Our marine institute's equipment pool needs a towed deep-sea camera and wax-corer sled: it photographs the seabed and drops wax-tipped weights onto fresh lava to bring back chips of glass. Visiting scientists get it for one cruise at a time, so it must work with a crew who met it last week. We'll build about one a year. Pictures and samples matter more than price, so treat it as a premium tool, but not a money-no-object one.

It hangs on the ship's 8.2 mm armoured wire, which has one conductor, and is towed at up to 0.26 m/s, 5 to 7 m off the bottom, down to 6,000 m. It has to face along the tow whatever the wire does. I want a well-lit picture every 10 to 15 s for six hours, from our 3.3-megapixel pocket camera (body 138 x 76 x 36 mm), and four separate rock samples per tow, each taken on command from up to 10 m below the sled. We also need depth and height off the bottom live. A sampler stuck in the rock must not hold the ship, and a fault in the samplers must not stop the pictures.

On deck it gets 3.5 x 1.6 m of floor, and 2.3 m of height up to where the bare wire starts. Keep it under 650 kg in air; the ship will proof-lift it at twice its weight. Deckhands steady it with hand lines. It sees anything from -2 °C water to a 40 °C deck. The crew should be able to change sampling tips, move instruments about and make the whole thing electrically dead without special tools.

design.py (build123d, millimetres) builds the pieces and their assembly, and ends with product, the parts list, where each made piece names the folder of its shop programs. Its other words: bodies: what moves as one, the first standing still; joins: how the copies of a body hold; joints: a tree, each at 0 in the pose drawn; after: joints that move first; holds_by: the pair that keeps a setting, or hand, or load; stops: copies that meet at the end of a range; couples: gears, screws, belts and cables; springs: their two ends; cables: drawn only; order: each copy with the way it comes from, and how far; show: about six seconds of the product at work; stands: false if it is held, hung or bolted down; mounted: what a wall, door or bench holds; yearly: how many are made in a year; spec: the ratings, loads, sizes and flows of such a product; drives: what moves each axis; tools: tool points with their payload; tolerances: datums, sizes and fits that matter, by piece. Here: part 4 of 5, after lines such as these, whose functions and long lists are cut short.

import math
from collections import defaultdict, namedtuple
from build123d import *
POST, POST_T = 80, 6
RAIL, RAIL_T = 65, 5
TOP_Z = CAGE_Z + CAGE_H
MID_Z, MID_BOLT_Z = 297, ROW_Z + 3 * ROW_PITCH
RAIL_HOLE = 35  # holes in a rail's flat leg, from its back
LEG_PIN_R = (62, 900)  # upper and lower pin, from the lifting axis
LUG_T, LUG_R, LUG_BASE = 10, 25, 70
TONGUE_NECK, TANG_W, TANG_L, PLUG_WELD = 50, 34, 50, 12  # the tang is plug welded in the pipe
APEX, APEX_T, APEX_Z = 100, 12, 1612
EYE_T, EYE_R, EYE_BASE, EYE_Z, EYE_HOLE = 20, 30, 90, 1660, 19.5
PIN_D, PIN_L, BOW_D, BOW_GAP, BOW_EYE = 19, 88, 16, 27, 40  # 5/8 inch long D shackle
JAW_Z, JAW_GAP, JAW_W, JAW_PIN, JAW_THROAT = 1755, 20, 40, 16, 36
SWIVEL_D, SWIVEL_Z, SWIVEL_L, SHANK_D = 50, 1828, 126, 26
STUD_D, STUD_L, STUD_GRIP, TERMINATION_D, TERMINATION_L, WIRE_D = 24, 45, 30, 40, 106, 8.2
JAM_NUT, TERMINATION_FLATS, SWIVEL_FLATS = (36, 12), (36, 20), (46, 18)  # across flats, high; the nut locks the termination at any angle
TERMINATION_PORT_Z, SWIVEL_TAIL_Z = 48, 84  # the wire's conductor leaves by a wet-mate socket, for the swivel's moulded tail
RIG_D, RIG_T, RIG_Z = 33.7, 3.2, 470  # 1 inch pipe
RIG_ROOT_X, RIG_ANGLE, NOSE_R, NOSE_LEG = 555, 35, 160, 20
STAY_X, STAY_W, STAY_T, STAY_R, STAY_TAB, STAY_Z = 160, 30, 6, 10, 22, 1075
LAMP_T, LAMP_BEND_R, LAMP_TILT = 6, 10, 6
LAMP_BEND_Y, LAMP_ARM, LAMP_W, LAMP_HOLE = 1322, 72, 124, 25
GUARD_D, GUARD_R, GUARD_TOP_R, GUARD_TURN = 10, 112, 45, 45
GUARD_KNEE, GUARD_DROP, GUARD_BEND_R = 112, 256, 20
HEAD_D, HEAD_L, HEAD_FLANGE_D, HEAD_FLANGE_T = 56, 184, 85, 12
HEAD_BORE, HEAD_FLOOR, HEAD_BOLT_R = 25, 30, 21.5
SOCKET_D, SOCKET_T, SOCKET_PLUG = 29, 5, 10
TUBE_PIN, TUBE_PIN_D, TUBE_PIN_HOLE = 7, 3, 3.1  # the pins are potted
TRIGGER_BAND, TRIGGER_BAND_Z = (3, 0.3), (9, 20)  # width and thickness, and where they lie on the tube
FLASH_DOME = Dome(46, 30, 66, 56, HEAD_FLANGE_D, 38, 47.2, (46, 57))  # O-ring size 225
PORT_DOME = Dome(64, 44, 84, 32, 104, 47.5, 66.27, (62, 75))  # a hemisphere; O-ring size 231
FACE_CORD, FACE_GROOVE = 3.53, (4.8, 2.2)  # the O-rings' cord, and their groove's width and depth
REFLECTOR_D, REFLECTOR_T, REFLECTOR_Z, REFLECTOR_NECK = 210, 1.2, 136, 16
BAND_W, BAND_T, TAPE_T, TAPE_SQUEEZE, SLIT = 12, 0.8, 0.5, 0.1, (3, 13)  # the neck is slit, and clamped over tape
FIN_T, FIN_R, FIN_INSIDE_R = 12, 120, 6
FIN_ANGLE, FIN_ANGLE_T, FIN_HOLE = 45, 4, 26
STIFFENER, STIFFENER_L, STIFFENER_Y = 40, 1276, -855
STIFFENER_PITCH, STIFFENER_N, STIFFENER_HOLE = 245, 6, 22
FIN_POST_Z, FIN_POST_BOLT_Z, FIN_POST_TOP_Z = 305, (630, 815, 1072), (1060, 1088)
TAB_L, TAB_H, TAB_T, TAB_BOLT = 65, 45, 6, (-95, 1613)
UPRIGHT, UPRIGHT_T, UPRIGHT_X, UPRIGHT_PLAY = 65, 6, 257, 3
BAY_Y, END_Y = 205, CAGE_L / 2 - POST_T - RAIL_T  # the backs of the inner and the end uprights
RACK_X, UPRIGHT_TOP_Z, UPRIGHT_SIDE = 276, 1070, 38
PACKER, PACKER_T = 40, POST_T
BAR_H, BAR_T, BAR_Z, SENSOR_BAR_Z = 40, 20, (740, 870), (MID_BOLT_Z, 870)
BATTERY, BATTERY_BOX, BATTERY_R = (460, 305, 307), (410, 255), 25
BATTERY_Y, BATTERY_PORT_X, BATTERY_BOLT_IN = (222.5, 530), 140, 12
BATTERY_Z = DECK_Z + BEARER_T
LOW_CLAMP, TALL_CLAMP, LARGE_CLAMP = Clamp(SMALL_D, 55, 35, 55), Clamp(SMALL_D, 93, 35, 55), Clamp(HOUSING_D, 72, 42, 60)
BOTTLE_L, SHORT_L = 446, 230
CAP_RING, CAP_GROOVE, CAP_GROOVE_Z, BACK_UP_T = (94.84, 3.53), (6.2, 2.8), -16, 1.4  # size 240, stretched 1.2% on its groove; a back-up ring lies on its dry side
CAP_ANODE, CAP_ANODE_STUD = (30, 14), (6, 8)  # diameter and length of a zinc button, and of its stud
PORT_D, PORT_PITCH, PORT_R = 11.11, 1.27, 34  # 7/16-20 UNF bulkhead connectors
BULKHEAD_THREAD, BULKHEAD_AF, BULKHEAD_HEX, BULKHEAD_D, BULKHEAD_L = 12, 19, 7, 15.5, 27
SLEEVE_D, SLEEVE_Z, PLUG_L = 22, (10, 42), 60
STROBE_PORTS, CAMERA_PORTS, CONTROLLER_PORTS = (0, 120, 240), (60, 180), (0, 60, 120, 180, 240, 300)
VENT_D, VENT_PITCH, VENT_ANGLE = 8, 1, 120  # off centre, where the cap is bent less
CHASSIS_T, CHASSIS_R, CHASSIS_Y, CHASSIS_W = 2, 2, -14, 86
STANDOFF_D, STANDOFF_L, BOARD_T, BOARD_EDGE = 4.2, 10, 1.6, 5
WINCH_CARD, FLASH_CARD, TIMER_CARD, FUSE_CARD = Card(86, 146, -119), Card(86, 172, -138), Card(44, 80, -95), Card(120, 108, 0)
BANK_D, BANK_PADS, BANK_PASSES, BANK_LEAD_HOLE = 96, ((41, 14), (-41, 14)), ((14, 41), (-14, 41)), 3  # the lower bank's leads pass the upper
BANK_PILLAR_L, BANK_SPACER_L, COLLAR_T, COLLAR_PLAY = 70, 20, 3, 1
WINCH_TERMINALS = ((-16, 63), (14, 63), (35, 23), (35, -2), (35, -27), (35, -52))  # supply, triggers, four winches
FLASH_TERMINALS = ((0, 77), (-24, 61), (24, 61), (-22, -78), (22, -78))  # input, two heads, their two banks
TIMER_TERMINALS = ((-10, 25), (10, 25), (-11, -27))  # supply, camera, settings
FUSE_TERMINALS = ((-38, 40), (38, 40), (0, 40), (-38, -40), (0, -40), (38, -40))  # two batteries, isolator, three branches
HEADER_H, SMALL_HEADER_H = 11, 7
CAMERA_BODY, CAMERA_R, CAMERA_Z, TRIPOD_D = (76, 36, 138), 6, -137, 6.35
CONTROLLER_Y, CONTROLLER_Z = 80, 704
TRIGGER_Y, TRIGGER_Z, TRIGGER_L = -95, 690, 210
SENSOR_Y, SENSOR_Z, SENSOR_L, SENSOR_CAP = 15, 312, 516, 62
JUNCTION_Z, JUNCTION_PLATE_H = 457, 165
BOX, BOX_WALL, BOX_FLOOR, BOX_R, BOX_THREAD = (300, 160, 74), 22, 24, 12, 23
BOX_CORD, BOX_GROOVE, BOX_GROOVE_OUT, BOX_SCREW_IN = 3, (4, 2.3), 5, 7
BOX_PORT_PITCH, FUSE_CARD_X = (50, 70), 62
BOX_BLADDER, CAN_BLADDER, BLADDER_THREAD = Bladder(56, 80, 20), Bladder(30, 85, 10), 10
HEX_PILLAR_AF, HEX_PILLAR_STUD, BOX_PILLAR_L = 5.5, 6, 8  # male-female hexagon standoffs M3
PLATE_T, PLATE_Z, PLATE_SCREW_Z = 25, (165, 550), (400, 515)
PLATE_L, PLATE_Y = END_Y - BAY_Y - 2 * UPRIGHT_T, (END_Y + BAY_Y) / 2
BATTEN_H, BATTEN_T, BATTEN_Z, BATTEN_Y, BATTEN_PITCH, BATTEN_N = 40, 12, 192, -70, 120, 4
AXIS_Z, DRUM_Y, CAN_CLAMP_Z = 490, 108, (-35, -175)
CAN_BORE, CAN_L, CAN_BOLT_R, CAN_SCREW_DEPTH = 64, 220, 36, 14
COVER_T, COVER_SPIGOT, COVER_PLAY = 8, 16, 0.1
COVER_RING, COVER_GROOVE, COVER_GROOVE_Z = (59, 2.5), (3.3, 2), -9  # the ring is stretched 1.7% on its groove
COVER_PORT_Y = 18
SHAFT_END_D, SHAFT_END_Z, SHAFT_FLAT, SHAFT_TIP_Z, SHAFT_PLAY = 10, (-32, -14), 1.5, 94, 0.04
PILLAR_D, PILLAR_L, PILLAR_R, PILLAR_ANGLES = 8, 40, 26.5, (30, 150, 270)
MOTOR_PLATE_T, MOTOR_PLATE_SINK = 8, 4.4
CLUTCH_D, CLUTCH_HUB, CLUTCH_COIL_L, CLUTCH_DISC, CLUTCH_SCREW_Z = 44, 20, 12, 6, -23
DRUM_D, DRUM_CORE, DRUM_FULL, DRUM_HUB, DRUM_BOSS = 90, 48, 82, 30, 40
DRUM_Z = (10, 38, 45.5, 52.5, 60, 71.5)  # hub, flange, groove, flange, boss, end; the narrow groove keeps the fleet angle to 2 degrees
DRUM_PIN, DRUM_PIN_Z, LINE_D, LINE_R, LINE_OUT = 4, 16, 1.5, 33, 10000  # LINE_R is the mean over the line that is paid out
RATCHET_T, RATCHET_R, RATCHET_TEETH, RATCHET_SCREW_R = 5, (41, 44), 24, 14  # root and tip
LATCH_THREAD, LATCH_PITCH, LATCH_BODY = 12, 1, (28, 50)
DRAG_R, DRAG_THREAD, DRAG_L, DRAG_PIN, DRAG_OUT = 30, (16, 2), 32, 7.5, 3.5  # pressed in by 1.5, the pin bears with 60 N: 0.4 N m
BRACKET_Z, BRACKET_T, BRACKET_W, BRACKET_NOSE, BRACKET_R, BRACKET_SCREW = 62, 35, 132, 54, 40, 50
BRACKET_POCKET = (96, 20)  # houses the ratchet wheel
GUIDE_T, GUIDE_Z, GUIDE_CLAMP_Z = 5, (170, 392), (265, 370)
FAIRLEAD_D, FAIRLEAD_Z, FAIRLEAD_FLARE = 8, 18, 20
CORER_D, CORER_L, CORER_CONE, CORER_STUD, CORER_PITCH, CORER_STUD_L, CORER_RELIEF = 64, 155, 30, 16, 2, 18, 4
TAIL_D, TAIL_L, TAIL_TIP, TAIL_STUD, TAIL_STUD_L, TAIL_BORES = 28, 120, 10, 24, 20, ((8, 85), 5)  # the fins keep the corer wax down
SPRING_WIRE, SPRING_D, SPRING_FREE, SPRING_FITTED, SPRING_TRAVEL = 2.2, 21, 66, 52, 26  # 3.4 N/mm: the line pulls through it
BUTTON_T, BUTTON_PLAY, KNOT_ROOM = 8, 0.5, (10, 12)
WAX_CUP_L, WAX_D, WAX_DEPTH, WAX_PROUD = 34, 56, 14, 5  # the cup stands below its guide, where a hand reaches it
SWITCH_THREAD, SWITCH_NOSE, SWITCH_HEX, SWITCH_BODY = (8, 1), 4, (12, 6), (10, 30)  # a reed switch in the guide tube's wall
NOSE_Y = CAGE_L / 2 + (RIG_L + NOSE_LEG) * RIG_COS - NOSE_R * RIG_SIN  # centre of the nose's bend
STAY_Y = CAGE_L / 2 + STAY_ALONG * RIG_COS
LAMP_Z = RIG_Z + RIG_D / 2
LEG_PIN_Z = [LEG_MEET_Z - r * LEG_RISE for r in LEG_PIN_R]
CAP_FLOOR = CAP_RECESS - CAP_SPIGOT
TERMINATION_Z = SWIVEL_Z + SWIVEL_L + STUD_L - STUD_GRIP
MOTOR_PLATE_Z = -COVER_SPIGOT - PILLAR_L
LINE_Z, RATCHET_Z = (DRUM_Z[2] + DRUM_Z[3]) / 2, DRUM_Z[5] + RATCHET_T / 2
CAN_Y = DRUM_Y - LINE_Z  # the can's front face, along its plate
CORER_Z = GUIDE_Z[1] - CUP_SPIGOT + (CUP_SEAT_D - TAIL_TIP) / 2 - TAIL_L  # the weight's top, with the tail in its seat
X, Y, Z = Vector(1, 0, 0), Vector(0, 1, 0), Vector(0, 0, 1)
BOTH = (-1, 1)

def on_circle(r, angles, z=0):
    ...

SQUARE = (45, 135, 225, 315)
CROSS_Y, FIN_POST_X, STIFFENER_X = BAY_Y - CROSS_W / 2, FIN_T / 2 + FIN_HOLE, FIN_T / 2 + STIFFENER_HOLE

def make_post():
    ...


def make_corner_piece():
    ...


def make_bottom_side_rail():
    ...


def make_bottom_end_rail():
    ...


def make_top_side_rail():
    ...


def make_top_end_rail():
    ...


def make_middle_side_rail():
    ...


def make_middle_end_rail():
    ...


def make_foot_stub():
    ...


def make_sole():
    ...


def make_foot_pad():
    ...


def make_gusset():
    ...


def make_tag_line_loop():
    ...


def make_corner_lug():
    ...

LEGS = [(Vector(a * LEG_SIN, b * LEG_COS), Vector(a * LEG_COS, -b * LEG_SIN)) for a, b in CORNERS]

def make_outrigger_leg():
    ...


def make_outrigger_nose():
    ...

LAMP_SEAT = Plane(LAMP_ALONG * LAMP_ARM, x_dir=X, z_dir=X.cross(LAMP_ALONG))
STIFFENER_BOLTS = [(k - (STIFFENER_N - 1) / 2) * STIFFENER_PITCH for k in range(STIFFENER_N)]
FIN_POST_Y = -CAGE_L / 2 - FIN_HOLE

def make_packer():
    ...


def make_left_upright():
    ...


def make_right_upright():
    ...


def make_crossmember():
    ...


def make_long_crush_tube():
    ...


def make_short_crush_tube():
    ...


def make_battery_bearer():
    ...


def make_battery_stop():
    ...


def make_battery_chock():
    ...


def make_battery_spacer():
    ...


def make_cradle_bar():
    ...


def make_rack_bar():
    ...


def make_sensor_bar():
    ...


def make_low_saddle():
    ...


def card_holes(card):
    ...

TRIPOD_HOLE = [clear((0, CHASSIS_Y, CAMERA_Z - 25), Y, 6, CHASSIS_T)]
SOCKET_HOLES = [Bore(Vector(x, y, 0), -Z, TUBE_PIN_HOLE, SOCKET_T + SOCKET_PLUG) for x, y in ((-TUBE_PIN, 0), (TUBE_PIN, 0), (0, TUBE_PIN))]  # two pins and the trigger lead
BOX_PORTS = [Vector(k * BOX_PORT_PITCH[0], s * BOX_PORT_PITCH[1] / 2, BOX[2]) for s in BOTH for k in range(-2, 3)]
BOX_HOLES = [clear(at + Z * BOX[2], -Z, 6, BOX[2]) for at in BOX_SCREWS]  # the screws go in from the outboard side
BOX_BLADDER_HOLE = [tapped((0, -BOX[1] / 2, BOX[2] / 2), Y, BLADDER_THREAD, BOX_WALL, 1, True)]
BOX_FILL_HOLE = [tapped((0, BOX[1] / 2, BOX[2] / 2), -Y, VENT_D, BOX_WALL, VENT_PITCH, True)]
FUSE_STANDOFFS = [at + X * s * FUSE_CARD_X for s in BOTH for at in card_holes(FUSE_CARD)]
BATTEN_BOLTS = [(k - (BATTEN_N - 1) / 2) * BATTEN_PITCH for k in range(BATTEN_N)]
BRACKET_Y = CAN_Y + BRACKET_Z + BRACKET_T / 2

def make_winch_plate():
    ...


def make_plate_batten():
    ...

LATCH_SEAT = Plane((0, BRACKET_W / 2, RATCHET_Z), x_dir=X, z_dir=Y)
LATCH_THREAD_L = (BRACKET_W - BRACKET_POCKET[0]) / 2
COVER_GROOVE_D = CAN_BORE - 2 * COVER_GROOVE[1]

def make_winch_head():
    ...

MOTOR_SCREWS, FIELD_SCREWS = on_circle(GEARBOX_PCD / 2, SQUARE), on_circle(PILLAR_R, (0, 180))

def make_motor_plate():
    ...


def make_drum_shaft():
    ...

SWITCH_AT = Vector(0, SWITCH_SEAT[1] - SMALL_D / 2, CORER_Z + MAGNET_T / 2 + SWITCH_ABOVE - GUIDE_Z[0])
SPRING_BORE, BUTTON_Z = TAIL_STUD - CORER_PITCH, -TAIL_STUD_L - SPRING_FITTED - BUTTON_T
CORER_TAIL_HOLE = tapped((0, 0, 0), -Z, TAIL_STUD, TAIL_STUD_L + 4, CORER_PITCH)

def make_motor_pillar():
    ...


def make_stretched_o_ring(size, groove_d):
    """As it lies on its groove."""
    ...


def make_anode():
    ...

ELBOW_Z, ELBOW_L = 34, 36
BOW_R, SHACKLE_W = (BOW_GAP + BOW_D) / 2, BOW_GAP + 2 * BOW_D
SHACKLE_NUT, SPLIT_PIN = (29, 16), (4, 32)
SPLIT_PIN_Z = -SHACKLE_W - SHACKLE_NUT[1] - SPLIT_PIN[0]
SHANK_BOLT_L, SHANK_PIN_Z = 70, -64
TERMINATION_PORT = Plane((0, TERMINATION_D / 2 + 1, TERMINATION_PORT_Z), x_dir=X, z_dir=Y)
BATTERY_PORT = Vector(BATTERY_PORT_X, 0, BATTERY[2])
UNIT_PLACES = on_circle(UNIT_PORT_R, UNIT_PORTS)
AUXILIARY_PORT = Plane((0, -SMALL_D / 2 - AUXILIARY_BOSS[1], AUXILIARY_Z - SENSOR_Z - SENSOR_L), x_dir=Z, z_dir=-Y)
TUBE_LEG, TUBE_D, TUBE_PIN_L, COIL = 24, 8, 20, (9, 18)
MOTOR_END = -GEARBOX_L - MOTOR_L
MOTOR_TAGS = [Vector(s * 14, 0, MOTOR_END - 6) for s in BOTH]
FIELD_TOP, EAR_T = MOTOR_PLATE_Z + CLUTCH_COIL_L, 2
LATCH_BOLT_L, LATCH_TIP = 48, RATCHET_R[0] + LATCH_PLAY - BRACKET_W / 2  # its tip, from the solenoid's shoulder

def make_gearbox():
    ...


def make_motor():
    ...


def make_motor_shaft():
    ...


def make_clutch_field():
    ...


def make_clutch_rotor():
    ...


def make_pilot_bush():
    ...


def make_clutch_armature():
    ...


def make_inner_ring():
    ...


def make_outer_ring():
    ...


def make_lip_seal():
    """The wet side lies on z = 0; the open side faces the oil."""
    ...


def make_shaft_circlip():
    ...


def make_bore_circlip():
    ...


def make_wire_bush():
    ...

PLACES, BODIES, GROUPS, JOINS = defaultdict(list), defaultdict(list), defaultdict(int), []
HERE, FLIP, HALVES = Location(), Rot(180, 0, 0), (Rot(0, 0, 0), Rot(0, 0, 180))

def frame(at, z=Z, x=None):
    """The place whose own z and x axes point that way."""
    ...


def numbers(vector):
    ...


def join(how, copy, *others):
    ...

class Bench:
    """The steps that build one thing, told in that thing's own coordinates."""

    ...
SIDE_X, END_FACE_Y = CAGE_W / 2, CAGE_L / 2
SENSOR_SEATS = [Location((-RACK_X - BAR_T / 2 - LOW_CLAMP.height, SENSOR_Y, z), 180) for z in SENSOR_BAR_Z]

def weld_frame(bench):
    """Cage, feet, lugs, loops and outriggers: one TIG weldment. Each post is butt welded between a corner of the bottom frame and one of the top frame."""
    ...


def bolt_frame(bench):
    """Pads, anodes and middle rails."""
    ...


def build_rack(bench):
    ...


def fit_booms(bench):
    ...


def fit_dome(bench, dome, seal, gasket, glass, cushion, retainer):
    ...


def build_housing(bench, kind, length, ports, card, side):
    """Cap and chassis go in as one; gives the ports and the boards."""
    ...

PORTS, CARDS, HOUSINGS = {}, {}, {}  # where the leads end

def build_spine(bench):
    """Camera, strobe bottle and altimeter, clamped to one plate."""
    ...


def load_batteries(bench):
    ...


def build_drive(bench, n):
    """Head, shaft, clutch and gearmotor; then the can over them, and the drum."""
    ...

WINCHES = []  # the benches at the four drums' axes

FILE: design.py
def build_winch(bench, y):
    """One winch with its corer, on its plate; the origin is on the plate's outer face, and -x points away from it."""
    n, winch = len(WINCHES) + 1, bench.aside()
    axis = frame((-LOW_CLAMP.height, CAN_Y, AXIS_Z), Y, -X)
    winch.put("Winch plate", frame((0, 0, 0), -X, -Y))
    winch.put("Plate batten", frame((-BATTEN_T / 2, BATTEN_Y, BATTEN_Z), Y, X), X * -20)
    winch.fasten("Bolt", 8, 55, [(-BATTEN_T, BATTEN_Y + at, BATTEN_Z) for at in BATTEN_BOLTS], -X, True, BATTEN_T + PLATE_T, True)

    drive, seats = winch.aside(axis), [axis * Pos(0, 0, z) for z in CAN_CLAMP_Z]
    can, port = build_drive(drive, n)
    winch.saddles(LOW_CLAMP, seats, PLATE_T)
    winch.mount("drive", drive, X * -100)
    winch.close_clamps(LOW_CLAMP, seats, can)

    outboard = drive.aside()
    bracket = outboard.put("Drum bracket", Pos(0, 0, BRACKET_Z))
    join("press", bracket, outboard.put("Flanged bush", Pos(0, 0, BRACKET_Z + BRACKET_POCKET[1]) * FLIP, Z * -35))
    join("glue", outboard.put("Drum shroud", HERE, Z * -20), bracket)  # solvent cement
    winch.mount("outboard bracket", outboard, Y * 80)
    winch.fasten("Cap screw", 8, 45, [(PLATE_T, BRACKET_Y, AXIS_Z + s * BRACKET_SCREW) for s in BOTH], X, washer=True)
    latch, drag = winch.at(axis * LATCH_SEAT.location), winch.at(axis * Pos(-DRAG_R, 0, DRUM_Z[5] + RATCHET_T))
    latch.step([latch.copy("Latch solenoid"), latch.copy("Latch bolt", Pos(0, 0, LATCH_TIP), f"latch {n}")], Z * 35)
    drag.step([drag.copy("Drag plunger", Pos(0, 0, DRAG_OUT)), drag.copy("Drag pin")], Z * 30)  # set for the drag, with thread lock

    plumb = winch.at(Pos(-TALL_CLAMP.height, DRUM_Y))
    guide, seats = plumb.aside(), [Location((0, 0, z), 180) for z in GUIDE_CLAMP_Z]
    tube = guide.put("Guide tube", Pos(0, 0, GUIDE_Z[0]))
    join("glue", guide.put("Guide cup", Pos(0, 0, GUIDE_Z[1]), Z * 20), tube)  # solvent cement
    join("glue", guide.put("Guide bell", Pos(0, 0, GUIDE_Z[0]), Z * -20), tube)
    guide.put("Seat switch", frame(SWITCH_AT + Z * GUIDE_Z[0], -Y), Y * -10)
    plumb.saddles(TALL_CLAMP, seats, PLATE_T)
    plumb.mount("corer guide", guide, X * -100)
    plumb.close_clamps(TALL_CLAMP, seats, tube)

    corer = plumb.aside(Pos(0, 0, CORER_Z), f"corer {n}")
    corer.put("Corer weight")
    corer.put("Spring button", Pos(0, 0, BUTTON_Z), Z * 90, body=f"button {n}")
    corer.put("Corer spring", Pos(0, 0, BUTTON_Z + BUTTON_T), Z * 80)
    corer.put("Corer magnet", HERE, Z * 10)
    corer.put("Corer tail", HERE, Z * 35)
    cup = corer.put("Wax cup", Pos(0, 0, -CORER_L), Z * -25)  # on a greased thread
    join("glue", corer.put("Wax", Pos(0, 0, WAX_DEPTH - WAX_CUP_L - CORER_L), in_place="poured"), cup)  # it sticks as it sets
    plumb.mount("corer", corer, Z * -280)

    bench.mount("winch", winch, X * -45, Y * math.copysign(80, -y), Z * 290, X * -500)
    for s in BOTH:
        bench.fasten("Cap screw", 8, 30, [(PLATE_T / 2, s * (PLATE_L / 2 + UPRIGHT_T), z) for z in PLATE_SCREW_Z], Y * s, washer=True)
    WINCHES.append(drive)
    PORTS.setdefault("Winch", []).append(port)


def fit_electrics(bench):
    junction = bench.aside(frame((RACK_X + BAR_T / 2, 0, JUNCTION_Z), X, Y))
    junction.put("Junction plate")
    junction.put_all("Board pillar", [Pos(at) for at in FUSE_STANDOFFS], Z * 10)
    CARDS["Junction"] = [junction.board("Fuse board", Pos(s * FUSE_CARD_X, 0, BOX_PILLAR_L), card_holes(FUSE_CARD)) for s in BOTH]
    box = junction.aside()
    box.put("Junction box")
    box.put("Box seal", Pos(0, 0, BOX_GROOVE[1] - BOX_CORD / 2), Z * -10)
    PORTS["Junction"] = box.connectors(BOX_PORTS, "Long bulkhead connector")
    junction.mount("box", box, Z * 60)
    junction.fasten("Cap screw", 6, 90, [hole.at for hole in BOX_HOLES], Z, washer=True)
    junction.put("Box bladder", frame(BOX_BLADDER_HOLE[0].at, -Y), Y * -25)  # its hole drains the box
    junction.put("Vent plug", frame(BOX_FILL_HOLE[0].at, Y), Y * 12)  # the box is filled with oil here, where it hangs
    bench.mount("junction box", junction, Z * 80, X * -160, Y * 420, Z * 720)
    for b in BOTH:
        bench.fasten("Cap screw", 8, 30, [(RACK_X, b * (BAY_Y + UPRIGHT_T), z) for z in PLATE_SCREW_Z], Y * b, washer=True, head_way=[Y * b * 50])

    face = RACK_X + BAR_T / 2
    housing, seats = bench.aside(Pos(face + LARGE_CLAMP.height, CONTROLLER_Y, CONTROLLER_Z) * FLIP), [Pos(face + LARGE_CLAMP.height, CONTROLLER_Y, z) for z in BAR_Z]
    tube, PORTS["Controller"], CARDS["Controller"] = build_housing(housing, "Controller", SHORT_L, CONTROLLER_PORTS, WINCH_CARD, 1)
    bench.saddles(LARGE_CLAMP, seats, BAR_T, [X * -150, Y * -60, Z * 400])
    bench.mount("controller housing", housing, X * 400)
    bench.close_clamps(LARGE_CLAMP, seats, tube)

    x = face + LOW_CLAMP.height
    seats = [Pos(x, TRIGGER_Y, z) for z in BAR_Z]
    bench.saddles(LOW_CLAMP, seats, BAR_T)
    trigger = Pos(x, TRIGGER_Y, TRIGGER_Z) * FLIP
    bench.close_clamps(LOW_CLAMP, seats, bench.put("Trigger unit", trigger, X * 400))
    PORTS["Trigger"] = [trigger * Pos(at) for at in UNIT_PLACES]

    top = Pos(-x, SENSOR_Y, SENSOR_Z + SENSOR_L)
    unit = [bench.copy("Sensor housing", top), bench.copy("Sensor cap", top * Pos(0, 0, SENSOR_CAP)), bench.copy("Cell guard", top), bench.copy("Conductivity cell", top)]
    bench.step(unit, X * -100, Z * 70, X * -300)
    join("glue", unit[0], *unit[2:])  # fixed to the housing by the unit's maker
    for seat, held in zip(SENSOR_SEATS, unit):
        bench.close_clamps(LOW_CLAMP, [seat], held)
    PORTS["Sensor"], PORTS["Auxiliary"] = [top * Pos(at + Z * SENSOR_CAP) for at in UNIT_PLACES], [top * AUXILIARY_PORT.location]


HEADS = []


def fit_lamp(bench):
    """One end's lamp plate with its guard and flash head, and the stays."""
    origin = Pos(0, -LAMP_BEND_Y, LAMP_Z)
    beam, lamp = origin * frame(LAMP_SEAT.origin, -LAMP_SEAT.z_dir, X), bench.aside()
    plate, guard = lamp.put("Lamp plate", origin), lamp.at(beam)
    rods = [guard.put("Guard rod", Rot(0, 0, GUARD_TURN + 90 * k), Z * 20) for k in range(4)]
    join("weld", plate, *rods)
    join("weld", guard.put("Guard ring", Pos(0, 0, GUARD_DROP), Z * 20), *rods)

    head = guard.aside()
    body, face = head.put("Flash body"), head.at(Pos(0, 0, HEAD_L))
    PORTS.setdefault("Head", []).extend(head.at(FLIP).connectors([Vector()], "Lamp connector"))
    tube = face.aside()
    socket = tube.put("Tube socket")
    coil = tube.put("Trigger coil", Pos(SOCKET_HOLES[2].at - Z * (SOCKET_T + SOCKET_PLUG)), Z * -45)
    join("glue", socket, coil, tube.put("Flash tube", HERE, Z * 50))
    join("solder", coil, *[tube.put("Trigger band", Pos(0, 0, z), Z * 40) for z in TRIGGER_BAND_Z])
    face.mount("flash tube", tube, Z * 40)
    fit_dome(face, FLASH_DOME, "Dome O-ring", "Flash gasket", "Flash dome", "Flash cushion", "Flash retainer")
    tape = head.put("Tape", Pos(0, 0, REFLECTOR_Z), in_place="wound")
    join("glue", body, socket)  # a bead of silicone, which is cut to change the tube
    join("glue", body, tape)  # the tape grips by its own stretch
    join("clamp", head.put("Reflector", HERE, Z * -300), tape, head.put("Hose clamp", Pos(0, 0, REFLECTOR_Z + 1 + BAND_W / 2), Z * -180))
    guard.mount("flash head", head, Z * 300)
    guard.fasten("Cap screw", 6, 20, on_circle(HEAD_BOLT_R, SQUARE, -LAMP_T), -Z, washer=True)
    HEADS.append(face)

    bench.mount("lamp", lamp, Z * 20, Y * 200, Z * 300)
    bench.fasten("Bolt", 8, 55, [(0, -NOSE_Y - NOSE_R, LAMP_Z + LAMP_T)], Z, grip=LAMP_T + RIG_D)
    bench.put_all("Stay", [Pos(s * STAY_X, -STAY_Y, LAMP_Z + LAMP_T) for s in BOTH], Vector(0, -50, 50))
    bench.fasten("Bolt", 8, 60, [(s * STAY_X, -STAY_Y, LAMP_Z + LAMP_T + STAY_T) for s in BOTH], Z, grip=STAY_T + LAMP_T + RIG_D)
    bench.fasten("Bolt", 8, 25, [(s * STAY_X, -END_FACE_Y - STAY_T, STAY_Z) for s in BOTH], -Y, grip=STAY_T + RAIL_T, nut_way=[Y * 80])


def fit_bridle(bench):
    apex = bench.aside()
    plate = apex.put("Apex plate", Pos(0, 0, APEX_Z))
    join("weld", plate, apex.put("Lifting eye", frame((-EYE_T / 2, 0, EYE_Z), X, Y), Z * 20), apex.put("Fin tab", frame((-FIN_T / 2 - TAB_T, -APEX / 2, TAB_BOLT[1]), X, Y), Y * -20))
    for along, aside in LEGS:
        upper, lower = [along * r + Z * z for r, z in zip(LEG_PIN_R, LEG_PIN_Z)]
        join("weld", plate, apex.put("Apex lug", frame(upper + aside * LUG_T / 2, aside, aside.cross(Z)), Z * -20))
        down, leg = (lower - upper).normalized(), bench.aside()
        tube = leg.put("Bridle leg", frame(upper + down * TONGUE_NECK, down, aside))
        for pin, out in ((upper, -down), (lower, down)):
            join("weld", tube, leg.put("Leg tongue", frame(pin - aside * LUG_T / 2, aside, out.cross(aside)), out * 60))
        bench.mount("bridle leg", leg, Z * 100)  # its tongues are tacked on the frame, which sets its length
        bench.fasten("Bolt", 12, 40, [lower + aside * 1.5 * LUG_T], aside, grip=2 * LUG_T)
    bench.mount("apex", apex, Z * 100)
    for along, aside in LEGS:
        bench.fasten("Bolt", 12, 40, [along * LEG_PIN_R[0] + Z * LEG_PIN_Z[0] + aside * 1.5 * LUG_T], aside, grip=2 * LUG_T)


def fit_fin(bench):
    outside = FIN_T / 2 + FIN_ANGLE_T
    for s, hand, turn in ((-1, "Left", 180), (1, "Right", -90)):
        bench.put("Packer", frame((s * FIN_POST_X, POST_T - END_FACE_Y, MID_BOLT_Z), -Y, X), Y * -20)
        bench.put(f"{hand} fin post", Location((s * FIN_T / 2, -END_FACE_Y, FIN_POST_Z), turn), X * s * 60)
        bench.fasten("Bolt", 8, 30, [(s * FIN_POST_X, -END_FACE_Y - FIN_ANGLE_T, MID_BOLT_Z)], -Y, True, FIN_ANGLE_T + PACKER_T + RAIL_T, nut_way=[Y * 55])
        bench.fasten("Bolt", 8, 25, [(s * FIN_POST_X, -END_FACE_Y - FIN_ANGLE_T, z) for z in FIN_POST_TOP_Z], -Y, True, FIN_ANGLE_T + RAIL_T, nut_way=[Y * 70])
    bench.put("Fin", frame((-FIN_T / 2, 0, 0), X, Y), Y * -1000)
    bench.fasten("Bolt", 10, 40, [(-outside, FIN_POST_Y, z) for z in FIN_POST_BOLT_Z], -X, True, 2 * outside, True)
    bench.fasten("Bolt", 10, 35, [(-FIN_T / 2 - TAB_T, *TAB_BOLT)], -X, grip=FIN_T + TAB_T, nut_washer=True)
    for s in BOTH:
        bench.put("Fin stiffener", frame((s * FIN_T / 2, STIFFENER_Y, TOP_Z), Y * -s, X * s), Vector(s * 30, 0, 30))
    bench.fasten("Bolt", 8, 25, [(s * STIFFENER_X, RAIL_HOLE - END_FACE_Y, TOP_Z + FIN_ANGLE_T) for s in BOTH], Z, True, FIN_ANGLE_T + RAIL_T, nut_way=[Z * -70, Y * 100])
    bench.fasten("Bolt", 10, 40, [(-outside, STIFFENER_Y + y, TOP_Z + STIFFENER_HOLE) for y in STIFFENER_BOLTS], -X, True, 2 * outside, True)


def plug_in(bench):
    (supply, *heads), (camera, data), isolator = PORTS["Strobe"], PORTS["Camera"], PORTS["Junction"][ISOLATOR]
    black = [camera, *[port for unit in ("Winch", "Trigger", "Sensor", "Junction") for port in PORTS[unit] if port is not isolator]]
    inboard_first = sorted(PORTS["Controller"], key=lambda port: port.position.X)
    plugs = {"Red plug": [supply, *inboard_first], "Head plug": heads, "Fused plug": PORTS["Battery"].values(), "Black plug": black, "Dummy plug": [data]}
    for piece, ports in (*plugs.items(), ("Lamp plug", PORTS["Head"]), ("Elbow plug", PORTS["Auxiliary"]), ("Shorting plug", [isolator])):
        for port in ports:
            bench.at(port).put(piece, HERE, Z * 20)


ISOLATOR = 7  # the middle port of the junction box's upper row


def hang(bench):
    pin = bench.at(frame((-SHACKLE_W / 2, 0, EYE_Z), -X, Y))
    bench.put("Shackle", Pos(0, 0, EYE_Z), Z * 60, body="shackle")
    bolt = pin.put("Shackle bolt", HERE, Z * 95, body="shackle")
    pin.put("Shackle nut", Pos(0, 0, -SHACKLE_W) * FLIP, Z * -32, body="shackle")
    join("press", pin.put("Split pin", frame((0, -PIN_D / 2 - 3, SPLIT_PIN_Z), -Y), Y * -35, body="shackle"), bolt)  # it holds by its spread legs
    bench.step([bench.copy("Swivel jaw", Pos(0, 0, JAW_Z), "swivel"), bench.copy("Swivel body", Pos(0, 0, SWIVEL_Z), "wire")], Z * 60)
    jaw = Bench(frame((0, -JAW_W / 2, JAW_Z), -Y, X), "swivel", bench.steps)
    jaw.fasten("Shank bolt", JAW_PIN, SHANK_BOLT_L, [Vector()], Z, grip=JAW_W)
    join("press", jaw.put("Split pin", frame((0, JAW_PIN / 2 + 3, SHANK_PIN_Z), Y), Y * 35), f"Shank bolt M{JAW_PIN}x{SHANK_BOLT_L}-1")
    wire = Bench(Pos(0, 0, TERMINATION_Z), "wire", bench.steps)
    wire.put("Jam nut", Pos(0, 0, -JAM_NUT[1]), Z * 50)  # it is tightened up against the termination, with thread lock
    wire.put("Wire termination", HERE, Z * 35)
    wire.put("Elbow plug", TERMINATION_PORT.location, Y * 20)
    PORTS["Wire"] = wire.place * TERMINATION_PORT.location


SLED = Bench()
weld_frame(SLED)
bolt_frame(SLED)
build_rack(SLED)
for side_of_sled in HALVES:
    for bay in (-PLATE_Y, PLATE_Y):
        build_winch(SLED.at(side_of_sled * Pos(-UPRIGHT_X - UPRIGHT, bay)), bay)
fit_electrics(SLED)
build_spine(SLED)
fit_booms(SLED)
load_batteries(SLED)
for end_of_sled in HALVES:
    fit_lamp(SLED.at(end_of_sled))
plug_in(SLED)
fit_bridle(SLED)
fit_fin(SLED)
hang(SLED)


# ======== Harness: moulded neoprene leads outside, pigtails inside the housings
CABLES = []
POWER_D, SIGNAL_D, PIGTAIL_D = 9, 7, 2.4
PIGTAIL_DROP = 13  # the least run down to a header: room for two bends of three diameters' radius
LID_RUN = BATTERY_Z + BATTERY[2] + 7  # leads that cross the sled lie on the battery lids


def lead(d, *corners, finish="black rubber", bench=SLED, first="sled", rest="sled", sweep=4):
    """A lead in straight runs, with a round bend of "sweep" diameters at each corner."""
    corners = [bench.point(corner) for corner in corners]
    runs = [after - before for before, after in zip(corners, corners[1:])]
    turns = [0, *[math.tan(math.radians(a.get_angle(b)) / 2) for a, b in zip(runs, runs[1:])], 0]
    room = [0.98 * run.length / (a + b + 1e-6) for run, a, b in zip(runs, turns, turns[1:])]
    through = [(corners[0], runs[0])]
    for k in range(1, len(runs)):
        cut = turns[k] * min(sweep * d, room[k - 1], room[k])
        through += [(corners[k] - runs[k - 1].normalized() * cut, runs[k - 1]), (corners[k] + runs[k].normalized() * cut, runs[k])]
    through.append((corners[-1], runs[-1]))
    CABLES.append({"d": d, "finish": finish, "through": [[rest if k else first, numbers(at), numbers(along.normalized())] for k, (at, along) in enumerate(through)]})


def out_of(port, run):
    """The tail of the plug on this port, and the lead's first corner."""
    return [(port * Pos(0, 0, PLUG_L + length)).position for length in (0, run)]


def into(port, run):
    return out_of(port, run)[::-1]


def into_elbow(port, run):
    return [(port * Pos(0, ELBOW_L + length, ELBOW_Z)).position for length in (run, 0)]


def terminal(card, at, height=HEADER_H):
    return card.point(Vector(*at, BOARD_T + height))


def inner_end(port, thread=BULKHEAD_THREAD):
    return (port * Pos(0, 0, -thread)).position


def pigtail(housing, start, end, side):
    """From a port down the housing to a header on that side of the chassis; it passes the web at its neck."""
    start, end = [(housing.inverse() * Pos(at)).position for at in (start, end)]
    lane, neck = end.Y + side * 11, CAP_FLOOR - 20
    corners = [start, (start.X, start.Y, neck + 8)]
    if (start.Y - CHASSIS_Y) * side < 0:
        corners += [(math.copysign(PORT_R - 2, start.X), y, z) for y, z in ((CHASSIS_Y - side * 8, neck + 2), (CHASSIS_Y + side * 12, neck))]
    lead(PIGTAIL_D, *corners, (end.X, lane, max(neck - 16, end.Z + PIGTAIL_DROP)), (end.X, lane, end.Z), end, bench=Bench(housing))


def fairlead(n):
    return PLACES["Guide cup"][n - 1].position + Z * FAIRLEAD_Z


def corer_point(n, z):
    return PLACES["Corer weight"][n - 1].position + Z * z

def lay_harness():
    box, strobe, controller, trigger, sensor, winch = [PORTS[unit] for unit in ("Junction", "Strobe", "Controller", "Trigger", "Sensor", "Winch")]
    for s, outer, inner in ((-1, 5, 6), (1, 9, 8)):
        for y, bay_y, port, run, z in ((BATTERY_Y[1], BATTERY_Y[1], box[outer], 30, 610), (BATTERY_Y[0], 330, box[inner], 55, 635)):
            corner = into(port, run)[0]
            lead(POWER_D, *out_of(PORTS["Battery"][s * y], 37), (240, s * bay_y, 712), (corner.X, s * bay_y, z), (corner.X, corner.Y, z), *into(port, run))
    lead(POWER_D, *out_of(strobe[0], 38), (215, -20, 1030), (215, -20, 575), (330, -135, 575), (500, -135, 550), *into(box[0], 80))
    lead(SIGNAL_D, *out_of(PORTS["Camera"][0], 56), (-84, -79, 582), (170, -79, 582), (245, -25, 552), (505, -25, 552), *into(box[1], 85))
    lead(SIGNAL_D, *out_of(trigger[2], 28), (420, 10, 602), (500, 10, 590), *into(box[2], 80))
    lead(POWER_D, *out_of(sensor[2], 40), (-248, -19, 990), (-248, -19, 600), (-240, -105, LID_RUN), (240, -105, LID_RUN), (240, 28, 568), (520, 28, 568), *into(box[3], 100), finish="red rubber")
    lead(POWER_D, *out_of(controller[0], 65), (505, 75, 565), *into(box[4], 85))
    lead(SIGNAL_D, *out_of(trigger[1], 26), *into(controller[3], 26))
    lead(SIGNAL_D, *out_of(trigger[0], 27), (262, -125, 603), (220, -125, LID_RUN), (-245, -125, LID_RUN), (-245, -50, 700), (-245, -50, 1005), *into(sensor[1], 55))
    lead(SIGNAL_D, *out_of(controller[2], 42), (262, -145, 588), (220, -145, LID_RUN), (-377, -145, LID_RUN), (-377, -450, LID_RUN), (-377, -765, 585), *into(winch[0], 39))
    lead(SIGNAL_D, *out_of(controller[4], 40), (262, 125, 590), (220, 125, LID_RUN), (-330, 125, LID_RUN), *into(winch[1], 70))
    lead(SIGNAL_D, *out_of(controller[5], 45), (377, 300, LID_RUN), (377, 450, LID_RUN), (377, 765, 585), *into(winch[2], 39))
    lead(SIGNAL_D, *out_of(controller[1], 45), (377, -228, 585), *into(winch[3], 40))
    lead(POWER_D, *out_of(strobe[2], 33), (51, -110, 1025), (30, -160, 1005), (-65, -770, 1000), (-65, -815, 860), (-25, -955, 745), (-25, -1105, 645), *into_elbow(PORTS["Head"][0], 45), sweep=20)
    lead(POWER_D, *out_of(strobe[1], 33), (51, 110, 1025), (30, 160, 1005), (0, 810, 1020), *into_elbow(PORTS["Head"][1], 45), finish="light grey rubber", sweep=8)
    loop = [(-410, 50, 610), (-410, 45, 470), (-395, -100, 400), (-290, -78, 395), (0, -78, 395)]
    lead(POWER_D, *into_elbow(PORTS["Auxiliary"][0], 32)[::-1], *loop, *into_elbow(PORTS["Altimeter"][0], 42), finish="blue rubber", sweep=14)
    lead(SIGNAL_D, (0, -SHANK_D / 2, SWIVEL_Z - 12), (0, -50, SWIVEL_Z - 12), (45, -160, 1660), (30, -125, 1560), (16, -60, 1480), (0, 0, 1400), (-120, 60, 1120), *into(sensor[0], 70), first="swivel", sweep=10)
    tail = Vector(0, SWIVEL_D / 2, SWIVEL_Z + SWIVEL_TAIL_Z)
    plug = into_elbow(PORTS["Wire"], 0)[1]
    lead(SIGNAL_D, tail, (0, plug.Y, tail.Z), plug, first="wire", rest="wire")
    top = TERMINATION_Z + TERMINATION_L
    CABLES.append({"d": WIRE_D, "finish": "steel", "through": [["wire", [0, 0, top + rise], [0, 0, 1]] for rise in (0, 80)]})

    for n, drive in enumerate(WINCHES, 1):
        side, port = LATCH_SEAT.from_local_coords((0, LATCH_BODY[0] / 2, LATCH_BODY[1] - 12)), Vector(0, COVER_PORT_Y, BULKHEAD_THREAD - CAN_L - COVER_T)
        tail = port + Vector(0, 5.5, 3 - BULKHEAD_THREAD - PLUG_L)
        lead(5, side, side - Z * 40, (15, 75, tail.Z + 60), tail + Y * 45, tail, bench=drive)  # moulded into the winch's plug
        switch, tail = (drive.place.inverse() * PLACES["Seat switch"][n - 1] * Pos(0, 0, SWITCH_BODY[1])).position, tail + Vector(5.5, -5.5)
        lead(4, switch, (switch.X, switch.Y, tail.Z + 45), (switch.X, tail.Y, tail.Z), tail, bench=drive)  # and so is the seat switch's
        for tag, colour in zip(MOTOR_TAGS, ("black", "red")):
            end = tag + Z * (MOTOR_PLATE_Z - MOTOR_PLATE_T)
            lead(1.6, port, port + Z * 15, end - Z * 6, end, finish=f"{colour} plastic", bench=drive)
        lead(1.6, port, port + Z * 15, (0, PILLAR_R + 1.5, MOTOR_PLATE_Z + MOTOR_END - 15), (0, PILLAR_R + 1.5, FIELD_TOP - 5), (0, CLUTCH_D / 2, FIELD_TOP - 5), bench=drive)
        line = [("sled", drive.point(((DRUM_FULL - LINE_D) / 2, 0, LINE_Z))), ("sled", fairlead(n)), (f"corer {n}", corer_point(n, TAIL_L)), (f"button {n}", corer_point(n, BUTTON_Z))]
        CABLES.append({"d": LINE_D, "finish": "white fabric", "through": [[body, numbers(at), [0, 0, -1]] for body, at in line]})  # its knot is the weak link, and parts at about 1 kN
    for face in HEADS:
        port = Z * (BULKHEAD_THREAD - HEAD_L)
        for end in (Vector(-TUBE_PIN, 0, -TUBE_PIN_L), Vector(TUBE_PIN, 0, -TUBE_PIN_L), SOCKET_HOLES[2].at - Z * (SOCKET_T + SOCKET_PLUG + COIL[1])):
            lead(PIGTAIL_D, port, port + Z * 40, end - Z * 40, end, bench=face)

    (flash, upper, lower), timer, (drivers,) = CARDS["Strobe"], CARDS["Camera"][0], CARDS["Controller"]
    for port, at in zip(strobe, FLASH_TERMINALS):
        pigtail(HOUSINGS["Strobe"], inner_end(port), terminal(flash, at), 1)
    for pad, hole in zip(BANK_PADS, BANK_PASSES):
        between = [lower.point(Vector(at) - Z * 8) for at in (hole, pad)]
        for at, way in zip(FLASH_TERMINALS[3:], ([upper.point(pad)], [*between, lower.point(pad)])):
            start = terminal(flash, at)
            lead(PIGTAIL_D, start, start + Y * 14, Vector(way[0].X, way[0].Y, start.Z), *way)
    for k, at in zip((0, 3, 2, 4, 5, 1), WINCH_TERMINALS):
        pigtail(HOUSINGS["Controller"], inner_end(controller[k]), terminal(drivers, at), 1)
    power, data = [inner_end(port) for port in PORTS["Camera"]]
    remote, usb = [(HOUSINGS["Camera"] * Pos(x, 12, CAMERA_Z + CAMERA_BODY[2] / 2)).position for x in (-20, -30)]
    for start, at in zip((power, remote, data), TIMER_TERMINALS):
        pigtail(HOUSINGS["Camera"], start, terminal(timer, at, SMALL_HEADER_H), -1)
    lead(PIGTAIL_D, data, data - Z * 30, usb + Z * 20, usb)
    for card, ports in zip(CARDS["Junction"], ((5, 6, ISOLATOR, 0, 1), (8, 9, ISOLATOR, 2, 3, 4))):
        for k, at in zip(ports, FUSE_TERMINALS):
            start, end = inner_end(box[k], BOX_THREAD), terminal(card, at)
            lead(PIGTAIL_D, start, start - X * 13, end + X * 11, end)


lay_harness()


# ======== Parts list
STEEL, PVC, LAMINATE, ACETAL, ALLOY = "stainless steel 316", "PVC", "phenolic laminate", "acetal (POM)", "aluminium 7075-T6"
FRAME, BRIGHT, GREEN, GREY, BLACK, WHITE = "#8f8a7c stainless steel", "stainless steel", "#66734e plastic", "#3f434b plastic", "black plastic", "white plastic"
MADE = [
    (STEEL, FRAME, "Post", "Corner piece", "Bottom side rail", "Bottom end rail", "Top side rail", "Top end rail", "Middle side rail", "Middle end rail", "Gusset", "Corner lug", "Foot stub", "Sole", "Tag line loop"),
    (STEEL, FRAME, "Outrigger leg", "Outrigger nose", "Stay", "Battery bearer", "Packer", "Bridle leg", "Leg tongue", "Apex plate", "Apex lug", "Lifting eye", "Fin tab"),
    (STEEL, BRIGHT, "Lamp plate", "Guard rod", "Guard ring", "Winch head", "Rear cover", "Drum shaft", "Ratchet wheel", "Corer weight", "Wax cup", "Long crush tube", "Short crush tube"),
    ("HDPE", WHITE, "Fin", "Foot pad"),
    ("HDPE", BLACK, "Battery chock", "Battery spacer"),
    ("aluminium 6061-T6", "#6f7a8c anodised aluminium", "Left fin post", "Right fin post"),
    ("aluminium 6061-T6", "#3a3633 anodised aluminium", "Fin stiffener"),
    ("aluminium 6061-T6", "aluminium", "Flash body", "Flash retainer", "Motor plate"),
    ("aluminium 5052-H32", "aluminium", "Strobe chassis", "Camera chassis", "Controller chassis"),
    ("aluminium 3003-H14", "polished aluminium", "Reflector"),
    (ALLOY, "#34363a anodised aluminium", "Strobe tube", "Strobe cap"),
    (ALLOY, "anodised aluminium", "Short tube", "Blank cap", "Camera cap", "Controller cap", "Port cap", "Port retainer"),
    (LAMINATE, GREEN, "Left upright", "Right upright", "Crossmember", "Instrument boom", "Cradle bar", "Battery stop", "Spine tie", "Tube socket"),
    (LAMINATE, BLACK, "Rack bar", "Sensor bar"),
    (PVC, GREY, "Spine", "Camera deck", "Junction plate", "Junction box", "Winch plate", "Plate batten", "Drum bracket"),
    (PVC, "#6b717a plastic", "Guide tube", "Guide cup", "Guide bell"),
    (PVC, WHITE, "Drum shroud"),
    (ACETAL, BLACK, "Low saddle", "Tall saddle", "Large saddle", "Small clamp cap", "Large clamp cap", "Motor can"),
    (ACETAL, WHITE, "Drum", "Corer tail", "Spring button", "Chassis guide", "Capacitor collar"),
    ("FR4", "green plastic", "Winch board", "Flash board", "Timer board", "Fuse board", "Capacitor board"),
]
STANDARDS = {"Bolt": "ISO4017", "Cap screw": "ISO4762", "Thread lock screw": "ISO4762", "Pan screw": "ISO7045", "Lock nut": "ISO7040", "Washer": "ISO7089"}


def thread(male, d, pitch, at, z0, z1):
    return {"male": male, "d": d, "pitch": pitch, "from": numbers(Vector(at) + Z * z0), "to": numbers(Vector(at) + Z * z1)}


def sleeve_threads(male, *places):
    return [thread(male, BULKHEAD_D, 1.5, at, SLEEVE_Z[0], SLEEVE_Z[0] + 10) for at in places]


def side_sleeve_thread(port):
    return {**sleeve_threads(True, O)[0], **{end: numbers(port.from_local_coords((0, 0, SLEEVE_Z[0] + z))) for end, z in (("from", 0), ("to", 10))}}


def pillar(length, grams):
    name = f"male-female hexagon standoff M3 x {length} + {HEX_PILLAR_STUD}, {HEX_PILLAR_AF} across flats, brass"
    return bought(name, "brass", "brass", grams, thread(True, 3, 0.5, O, -0.75, -HEX_PILLAR_STUD), thread(False, 3, 0.5, O, length, length - HEX_PILLAR_STUD))


def bought(name, material, finish, grams, *threads):
    return {"bought": name, "material": material, "finish": finish, "grams": grams, **({"threads": list(threads)} if threads else {})}


O = (0, 0, 0)
GEARMOTOR, CLUTCH, LATCH = "planetary gear motor 42 mm, 24 V, 60 rpm, 5 N m, with slotted brushes to run in oil", "tooth clutch coupling 24 V 6 W, 12 N m", "potted solenoid bolt 24 V, pulse wound, 6 ohm: 96 W to draw, 6 W to hold; 11 mm coned armature, 8 mm stroke, 7 N return spring; free-flooding, 6000 m"
CAN_OIL = "mineral spindle oil ISO VG 2, under 0.02 Pa s at 2 C and 61 MPa"  # it takes 0.7 N m at the drum at most
DRAG = "spring plunger M16 x 32, socket, stainless A4 with acetal pin, 45 to 98 N"
BATTERY_NAME, RATCHET_STRAP = "oil-compensated deep-sea lead-acid battery 24 V 40 Ah", "endless ratchet strap, polyester webbing 25 mm, 1.7 m"
SWIVEL, SENSOR = "slip-ring swivel, 3 t, one conductor with moulded tails, 6000 m", "conductivity, temperature and depth unit with wire telemetry, 24 V 3 W, 6000 m"
BULKHEAD = "wet-mate bulkhead connector 7/16-20 with face O-ring, 600 V 10 A, 700 bar"
BOUGHT = {
    "Anode": bought("zinc anode 120 x 36 x 22, bolt-on", "zinc", "zinc", 610),
    "Cap O-ring": bought(f"O-ring size 240, {CAP_RING[0]} x {CAP_RING[1]}, nitrile 70 Shore", "rubber NBR", "black rubber", 3.8),
    "Back-up ring": bought("back-up ring 96 x 101.5 x 1.4, nitrile 90 Shore", "rubber NBR", "black rubber", 1.5),
    "Housing anode": bought("zinc button anode 30 x 14, M6 stud", "zinc", "zinc", 70, thread(True, CAP_ANODE_STUD[0], 1, O, 0, -CAP_ANODE_STUD[1])),
    "Bonding washer": bought("serrated lock washer M5, DIN 6798 J, 5.3 x 10 x 0.6, stainless A4", STEEL, BRIGHT, 0.26),
    "Dome O-ring": {"bought": f"ORING {FLASH_DOME.seal}x{FACE_CORD}", "material": "rubber NBR", "finish": "black rubber"},
    "Port O-ring": {"bought": f"ORING {PORT_DOME.seal}x{FACE_CORD}", "material": "rubber NBR", "finish": "black rubber"},
    "Flash gasket": bought("bearing washer 30 x 47 x 0.5, compressed aramid fibre", "aramid fibre", BLACK, 0.9),
    "Port gasket": bought("bearing washer 44 x 66 x 0.5, compressed aramid fibre", "aramid fibre", BLACK, 1.6),
    "Flash cushion": bought("flat ring 46 x 57 x 3, neoprene 60 Shore", "rubber CR", "black rubber", 3.7),
    "Port cushion": bought("flat ring 62 x 75 x 3, neoprene 60 Shore", "rubber CR", "black rubber", 5.9),
    "Can O-ring": bought(f"O-ring {COVER_RING[0]} x {COVER_RING[1]}, nitrile 70 Shore", "rubber NBR", "black rubber", 1.2),
    "Box seal": bought("O-ring of 3 mm cord, 760 long, nitrile", "rubber NBR", "black rubber", 7),
    "Vent plug": bought("vent plug M8x1 with its own O-ring, titanium", "titanium grade 2", "titanium", 5, thread(True, VENT_D, VENT_PITCH, O, 0, -8)),
    "Can bladder": bought(f"oil compensating bladder 50 ml, M10x1, nitrile, filled like its can with {CAN_OIL}", "rubber NBR", "black rubber", 65, thread(True, BLADDER_THREAD, 1, O, 0, -CAN_BLADDER.thread)),
    "Box bladder": bought("oil compensating bladder 150 ml, M10x1, nitrile", "rubber NBR", "black rubber", 170, thread(True, BLADDER_THREAD, 1, O, 0, -BOX_BLADDER.thread)),
    "Bulkhead connector": bought(BULKHEAD, STEEL, BRIGHT, 45, thread(True, PORT_D, PORT_PITCH, O, 0, -BULKHEAD_THREAD), *sleeve_threads(True, O)),
    "Long bulkhead connector": bought(f"{BULKHEAD}, long thread", STEEL, BRIGHT, 52, thread(True, PORT_D, PORT_PITCH, O, 0, -BOX_THREAD), *sleeve_threads(True, O)),
    "Head connector": bought(f"{BULKHEAD}, touch-proof female contacts, keyed for the flash heads alone", STEEL, BRIGHT, 45, thread(True, PORT_D, PORT_PITCH, O, 0, -BULKHEAD_THREAD), *sleeve_threads(True, O)),
    "Lamp connector": bought(f"{BULKHEAD}, male contacts, keyed for the flash leads alone", STEEL, BRIGHT, 45, thread(True, PORT_D, PORT_PITCH, O, 0, -BULKHEAD_THREAD), *sleeve_threads(True, O)),
    "Head plug": bought("wet-mate plug with red locking sleeve, 600 V 10 A, male contacts, keyed for the flash heads alone", ACETAL, "#b3161c plastic", 25, *sleeve_threads(False, O)),
    "Fused plug": bought("wet-mate plug with red locking sleeve and a pressure-tolerant 10 A fuse, 32 V", ACETAL, "#b3161c plastic", 32, *sleeve_threads(False, O)),
    "Dummy plug": bought("wet-mate dummy plug with locking sleeve", ACETAL, BLACK, 25, *sleeve_threads(False, O)),
    "Red plug": bought("wet-mate plug with red locking sleeve, 600 V 10 A", ACETAL, "#b3161c plastic", 25, *sleeve_threads(False, O)),
    "Black plug": bought("wet-mate plug with black locking sleeve, 600 V 10 A", ACETAL, BLACK, 25, *sleeve_threads(False, O)),
    "Elbow plug": bought("low-profile wet-mate plug with locking sleeve, 600 V 10 A", ACETAL, BLACK, 28, *sleeve_threads(False, O)),
    "Lamp plug": bought("low-profile wet-mate plug with locking sleeve, 600 V 10 A, touch-proof female contacts, keyed for the flash heads alone", ACETAL, BLACK, 28, *sleeve_threads(False, O)),
    "Shorting plug": bought("wet-mate shorting plug with locking sleeve, two loops of 10 A", ACETAL, "#b3161c plastic", 25, *sleeve_threads(False, O)),
    "Clinch standoff": {"bought": f"STANDOFF M3x{STANDOFF_L}"},
    "Board pillar": pillar(BOX_PILLAR_L, 1.78),
    "Bank spacer": pillar(BANK_SPACER_L, 4.45),
    "Bank pillar": pillar(BANK_PILLAR_L, 15.6),
    "Motor pillar": bought("aluminium round spacer M4 x 40, plain, outside 8", "aluminium 6061-T6", "aluminium", 3.9),
    "Set screw": {"bought": "ISO4026 M4x6"},
    "Still camera": bought("digital still camera 3.3 megapixel with USB, 5 V 5 W", "ABS", BLACK, 420, {"male": False, "d": TRIPOD_D, "pitch": 1.27, "from": numbers(TRIPOD_HOLE[0].at + Y * CHASSIS_T), "to": numbers(TRIPOD_HOLE[0].at + Y * (CHASSIS_T + 8))}),
    "Tripod screw": bought("tripod screw 1/4-20 x 8", STEEL, BRIGHT, 4, thread(True, TRIPOD_D, 1.27, O, 0, -8)),
    "Close-up lens": bought("singlet lens 22 mm, plano-convex, f 70 mm, glass", "glass", "clear", 2.3),
    "Camera dome": bought("flanged dome port 64 mm, optical glass, 700 bar", "glass", "clear", 165),
    "Flash dome": bought("flanged lamp dome 46 mm, borosilicate glass, 700 bar", "glass", "clear", 143),
    "Flash tube": bought("xenon flash tube lamp 400 J 360 V", "glass", "clear", 7),
    "Trigger band": bought("trigger clip for a U-shaped flash tube, nickel silver", "nickel silver", "nickel", 0.9),
    "Trigger coil": bought("trigger coil 360 V to 10 kV, potted", "PBT", BLACK, 4),
    "Tape": bought("self-amalgamating rubber tape, 13 wide", "rubber", "black rubber", 1.4),
    "Hose clamp": bought("worm-drive hose clamp 50 to 70, 12 wide, stainless", STEEL, BRIGHT, 26),
    "Altimeter": bought("sonar altimeter 200 kHz, 24 V 2 W, 6000 m", "titanium grade 2", "#8b8f94 titanium", 2400, *sleeve_threads(True, O)),
    "Trigger unit": bought("sampler trigger unit, four outputs and a serial status input, 24 V 2 W, 6000 m", "titanium grade 2", "titanium", 2600, *sleeve_threads(True, *UNIT_PLACES)),
    "Sensor housing": bought(SENSOR, "titanium grade 2", "polished titanium", 6200, side_sleeve_thread(AUXILIARY_PORT)),
    "Sensor cap": bought(SENSOR, "titanium grade 2", BLACK, 900, *sleeve_threads(True, *UNIT_PLACES)),
    "Cell guard": bought(SENSOR, PVC, WHITE, 50),
    "Conductivity cell": bought(SENSOR, PVC, BLACK, 90),
    "Battery": bought(BATTERY_NAME, "HDPE", "#e8481c plastic", 48000, *sleeve_threads(True, BATTERY_PORT)),
    "Battery diaphragm": bought(BATTERY_NAME, "rubber NBR", "black rubber", 330),
    "Battery lid gasket": bought(BATTERY_NAME, "rubber NBR", "black rubber", 330),
    "Battery lid bolt": bought(BATTERY_NAME, STEEL, BRIGHT, 26),
    "Strap": bought(RATCHET_STRAP, "fabric", "#1f4fa8 fabric", 55),
    "Strap buckle": bought(RATCHET_STRAP, STEEL, "#1f4fa8 paint", 190),
    "Gearbox": bought(GEARMOTOR, "steel and zinc", "steel", 350, *[thread(False, 4, 0.7, at, 0, -8) for at in MOTOR_SCREWS]),
    "Motor": bought(GEARMOTOR, "zinc steel", "grey zinc steel", 340),
    "Motor shaft": bought(GEARMOTOR, "steel C45", "steel", 11.8),
    "Clutch field": bought(CLUTCH, "steel", "zinc steel", 105),
    "Clutch rotor": bought(CLUTCH, "steel", "steel", 88),
    "Clutch pilot": bought(CLUTCH, "sintered bronze", "brass", 0.6),
    "Clutch armature": bought(CLUTCH, "steel", "blackened steel", 96, {"male": False, "d": 4, "pitch": 0.7, "from": [0, CLUTCH_HUB / 2, CLUTCH_SCREW_Z], "to": [0, SHAFT_END_D / 2 - SHAFT_FLAT, CLUTCH_SCREW_Z]}),
    "Latch solenoid": bought(LATCH, STEEL, BLACK, 170, thread(True, LATCH_THREAD, LATCH_PITCH, O, 0, -LATCH_THREAD_L)),
    "Latch bolt": bought(LATCH, STEEL, BRIGHT, 17),
    "Drag plunger": bought(DRAG, STEEL, BRIGHT, 35, thread(True, *DRAG_THREAD, O, 0, DRAG_L)),
    "Drag pin": bought(DRAG, ACETAL, WHITE, 1),
    "Bearing inner ring": {"bought": "BEARING 6001"},
    "Bearing outer ring": {"bought": "BEARING 6001"},
    "Lip seal": bought("rotary shaft seal 15 x 26 x 7, type A, nbr", "rubber", "black rubber", 5.5),
    "Shaft circlip": bought("shaft circlip DIN 471 12 x 1, groove 11.5 x 1.1", "spring steel", "blackened spring steel", 0.5),
    "Bore circlip": bought("bore circlip DIN 472 28 x 1.2, groove 29.4 x 1.3", "spring steel", "blackened spring steel", 1.8),
    "Flanged bush": bought("flanged plain bush 12 x 14 x 12, flange 20, acetal", ACETAL, "dark grey plastic", 0.9),
    "Wire bush": bought("nylon wire bush 5 x 7 x 8, with a rim", "PA6", BLACK, 0.2),
    "Spring pin": bought("slotted spring pin ISO 8752 4 x 30, heavy duty, stainless", "stainless spring steel 301", BRIGHT, 1.8),
    "Wound line": bought("braided HMPE line 1.5 mm, 11 m", "fabric", "white fabric", 16),
    "Corer spring": bought(f"compression spring {SPRING_WIRE} x {SPRING_D} x {SPRING_FREE} free, 9 coils, 3.4 N/mm, ground ends, stainless 316", STEEL, BRIGHT, 20),
    "Corer magnet": bought("ring magnet 40 x 24.2 x 8, neodymium, magnetised along, sealed in a plastic jacket", "neodymium", BLACK, 30),
    "Seat switch": bought("reed switch M8x1, 2 mT, 48 V 0.5 A, in a pressure-proof titanium barrel with moulded lead, 6000 m", "titanium grade 2", "titanium", 11, thread(True, *SWITCH_THREAD, O, 0, -SWITCH_NOSE)),
    "Wax": bought("sampling wax", "wax", "#d9c58a plastic", 37),
    "Shackle": bought("long D shackle 5/8 inch, 3.25 t, stainless", STEEL, BRIGHT, 570),
    "Shackle bolt": bought("shackle bolt 3/4-10 x 88, drilled, stainless", STEEL, BRIGHT, 265, thread(True, PIN_D, 2.54, O, 2 - SHACKLE_W, -PIN_L)),
    "Shackle nut": bought("hexagon nut 3/4-10, stainless", STEEL, BRIGHT, 56, thread(False, PIN_D, 2.54, O, 0, SHACKLE_NUT[1])),
    "Split pin": bought("split pin ISO1234 4 x 32, stainless", STEEL, BRIGHT, 3.5),
    "Shank bolt M16x70": bought("hexagon bolt M16 x 70 with 32 of plain shank, drilled, stainless A4", STEEL, BRIGHT, 150, thread(True, JAW_PIN, 2, O, -32, -SHANK_BOLT_L)),
    "Swivel jaw": bought(SWIVEL, STEEL, BRIGHT, 800),
    "Swivel body": bought(SWIVEL, STEEL, "#d9941a paint", 1380, thread(True, STUD_D, 2, O, SWIVEL_L, SWIVEL_L + STUD_L)),
    "Jam nut": {"bought": f"ISO4035 M{STUD_D}x2", "material": STEEL, "finish": BRIGHT},
    "Wire termination": bought("potted termination for 8.2 mm armoured wire, M24x2, with wet-mate socket", STEEL, BRIGHT, 720, thread(False, STUD_D, 2, O, 0, STUD_GRIP + 4), side_sleeve_thread(TERMINATION_PORT)),
}


def parts_list():
    pieces = {name: {"folder": name.lower().replace(" ", "_"), "material": material, "finish": finish} for material, finish, *names in MADE for name in names}
    pieces["Corer weight"]["threads"] = [thread(True, CORER_STUD, CORER_PITCH, O, -CORER_L - CORER_RELIEF, -CORER_L - CORER_STUD_L), thread(False, TAIL_STUD, CORER_PITCH, O, 0, -CORER_TAIL_HOLE.depth)]
    pieces["Corer tail"]["threads"] = [thread(True, TAIL_STUD, CORER_PITCH, O, -CORER_RELIEF, -TAIL_STUD_L)]
    pieces["Wax cup"]["threads"] = [thread(False, CORER_STUD, CORER_PITCH, O, 0, WAX_DEPTH - WAX_CUP_L)]
    for name in PLACES:
        kind, _, size = name.rpartition(" ")
        if kind in STANDARDS:
            pieces[name] = {"bought": f"{STANDARDS[kind]} {size}", "material": STEEL, "finish": BRIGHT}  # A4
    return pieces | BOUGHT


def placed(name, piece):
    return [at * piece for at in PLACES[name]]


if __name__ == "__main__":
    assembly = Compound(children=[
        *placed("Post", make_post()),  # Post
        *placed("Corner piece", make_corner_piece()),  # Corner piece
        *placed("Bottom end rail", make_bottom_end_rail()),  # Bottom end rail
        *placed("Top end rail", make_top_end_rail()),  # Top end rail
        *placed("Bottom side rail", make_bottom_side_rail()),  # Bottom side rail
        *placed("Top side rail", make_top_side_rail()),  # Top side rail
        *placed("Gusset", make_gusset()),  # Gusset
        *placed("Corner lug", make_corner_lug()),  # Corner lug
        *placed("Foot stub", make_foot_stub()),  # Foot stub
        *placed("Sole", make_sole()),  # Sole
        *placed("Tag line loop", make_tag_line_loop()),  # Tag line loop
        *placed("Outrigger leg", make_outrigger_leg()),  # Outrigger leg
        *placed("Outrigger nose", make_outrigger_nose()),  # Outrigger nose
        *placed("Foot pad", make_foot_pad()),  # Foot pad
        *placed("Anode", make_anode()),  # Anode
        *placed("Middle end rail", make_middle_end_rail()),  # Middle end rail
        *placed("Middle side rail", make_middle_side_rail()),  # Middle side rail
        *placed("Crossmember", make_crossmember()),  # Crossmember
        *placed("Long crush tube", make_long_crush_tube()),  # Long crush tube
        *placed("Short crush tube", make_short_crush_tube()),  # Short crush tube
        *placed("Right upright", make_right_upright()),  # Right upright
        *placed("Packer", make_packer()),  # Packer
        *placed("Left upright", make_left_upright()),  # Left upright
        *placed("Sensor bar", make_sensor_bar()),  # Sensor bar
        *placed("Rack bar", make_rack_bar()),  # Rack bar
        *placed("Low saddle", make_low_saddle()),  # Low saddle
        *placed("Battery bearer", make_battery_bearer()),  # Battery bearer
        *placed("Cradle bar", make_cradle_bar()),  # Cradle bar
        *placed("Battery spacer", make_battery_spacer()),  # Battery spacer
        *placed("Battery chock", make_battery_chock()),  # Battery chock
        *placed("Battery stop", make_battery_stop()),  # Battery stop
        *placed("Winch plate", make_winch_plate()),  # Winch plate
        *placed("Plate batten", make_plate_batten()),  # Plate batten
        *placed("Winch head", make_winch_head()),  # Winch head
        *placed("Can O-ring", make_stretched_o_ring(COVER_RING, COVER_GROOVE_D)),  # Can O-ring
        *placed("Lip seal", make_lip_seal()),  # Lip seal
        *placed("Bearing outer ring", make_outer_ring()),  # Bearing outer ring
        *placed("Bearing inner ring", make_inner_ring()),  # Bearing inner ring
        *placed("Bore circlip", make_bore_circlip()),  # Bore circlip
        *placed("Drum shaft", make_drum_shaft()),  # Drum shaft
        *placed("Shaft circlip", make_shaft_circlip()),  # Shaft circlip
        *placed("Motor plate", make_motor_plate()),  # Motor plate
        *placed("Wire bush", make_wire_bush()),  # Wire bush
        *placed("Gearbox", make_gearbox()),  # Gearbox
        *placed("Motor", make_motor()),  # Motor
        *placed("Motor shaft", make_motor_shaft()),  # Motor shaft
        *placed("Clutch field", make_clutch_field()),  # Clutch field
        *placed("Clutch rotor", make_clutch_rotor()),  # Clutch rotor
        *placed("Clutch armature", make_clutch_armature()),  # Clutch armature
        *placed("Clutch pilot", make_pilot_bush()),  # Clutch pilot
        *placed("Motor pillar", make_motor_pillar()),  # Motor pillar
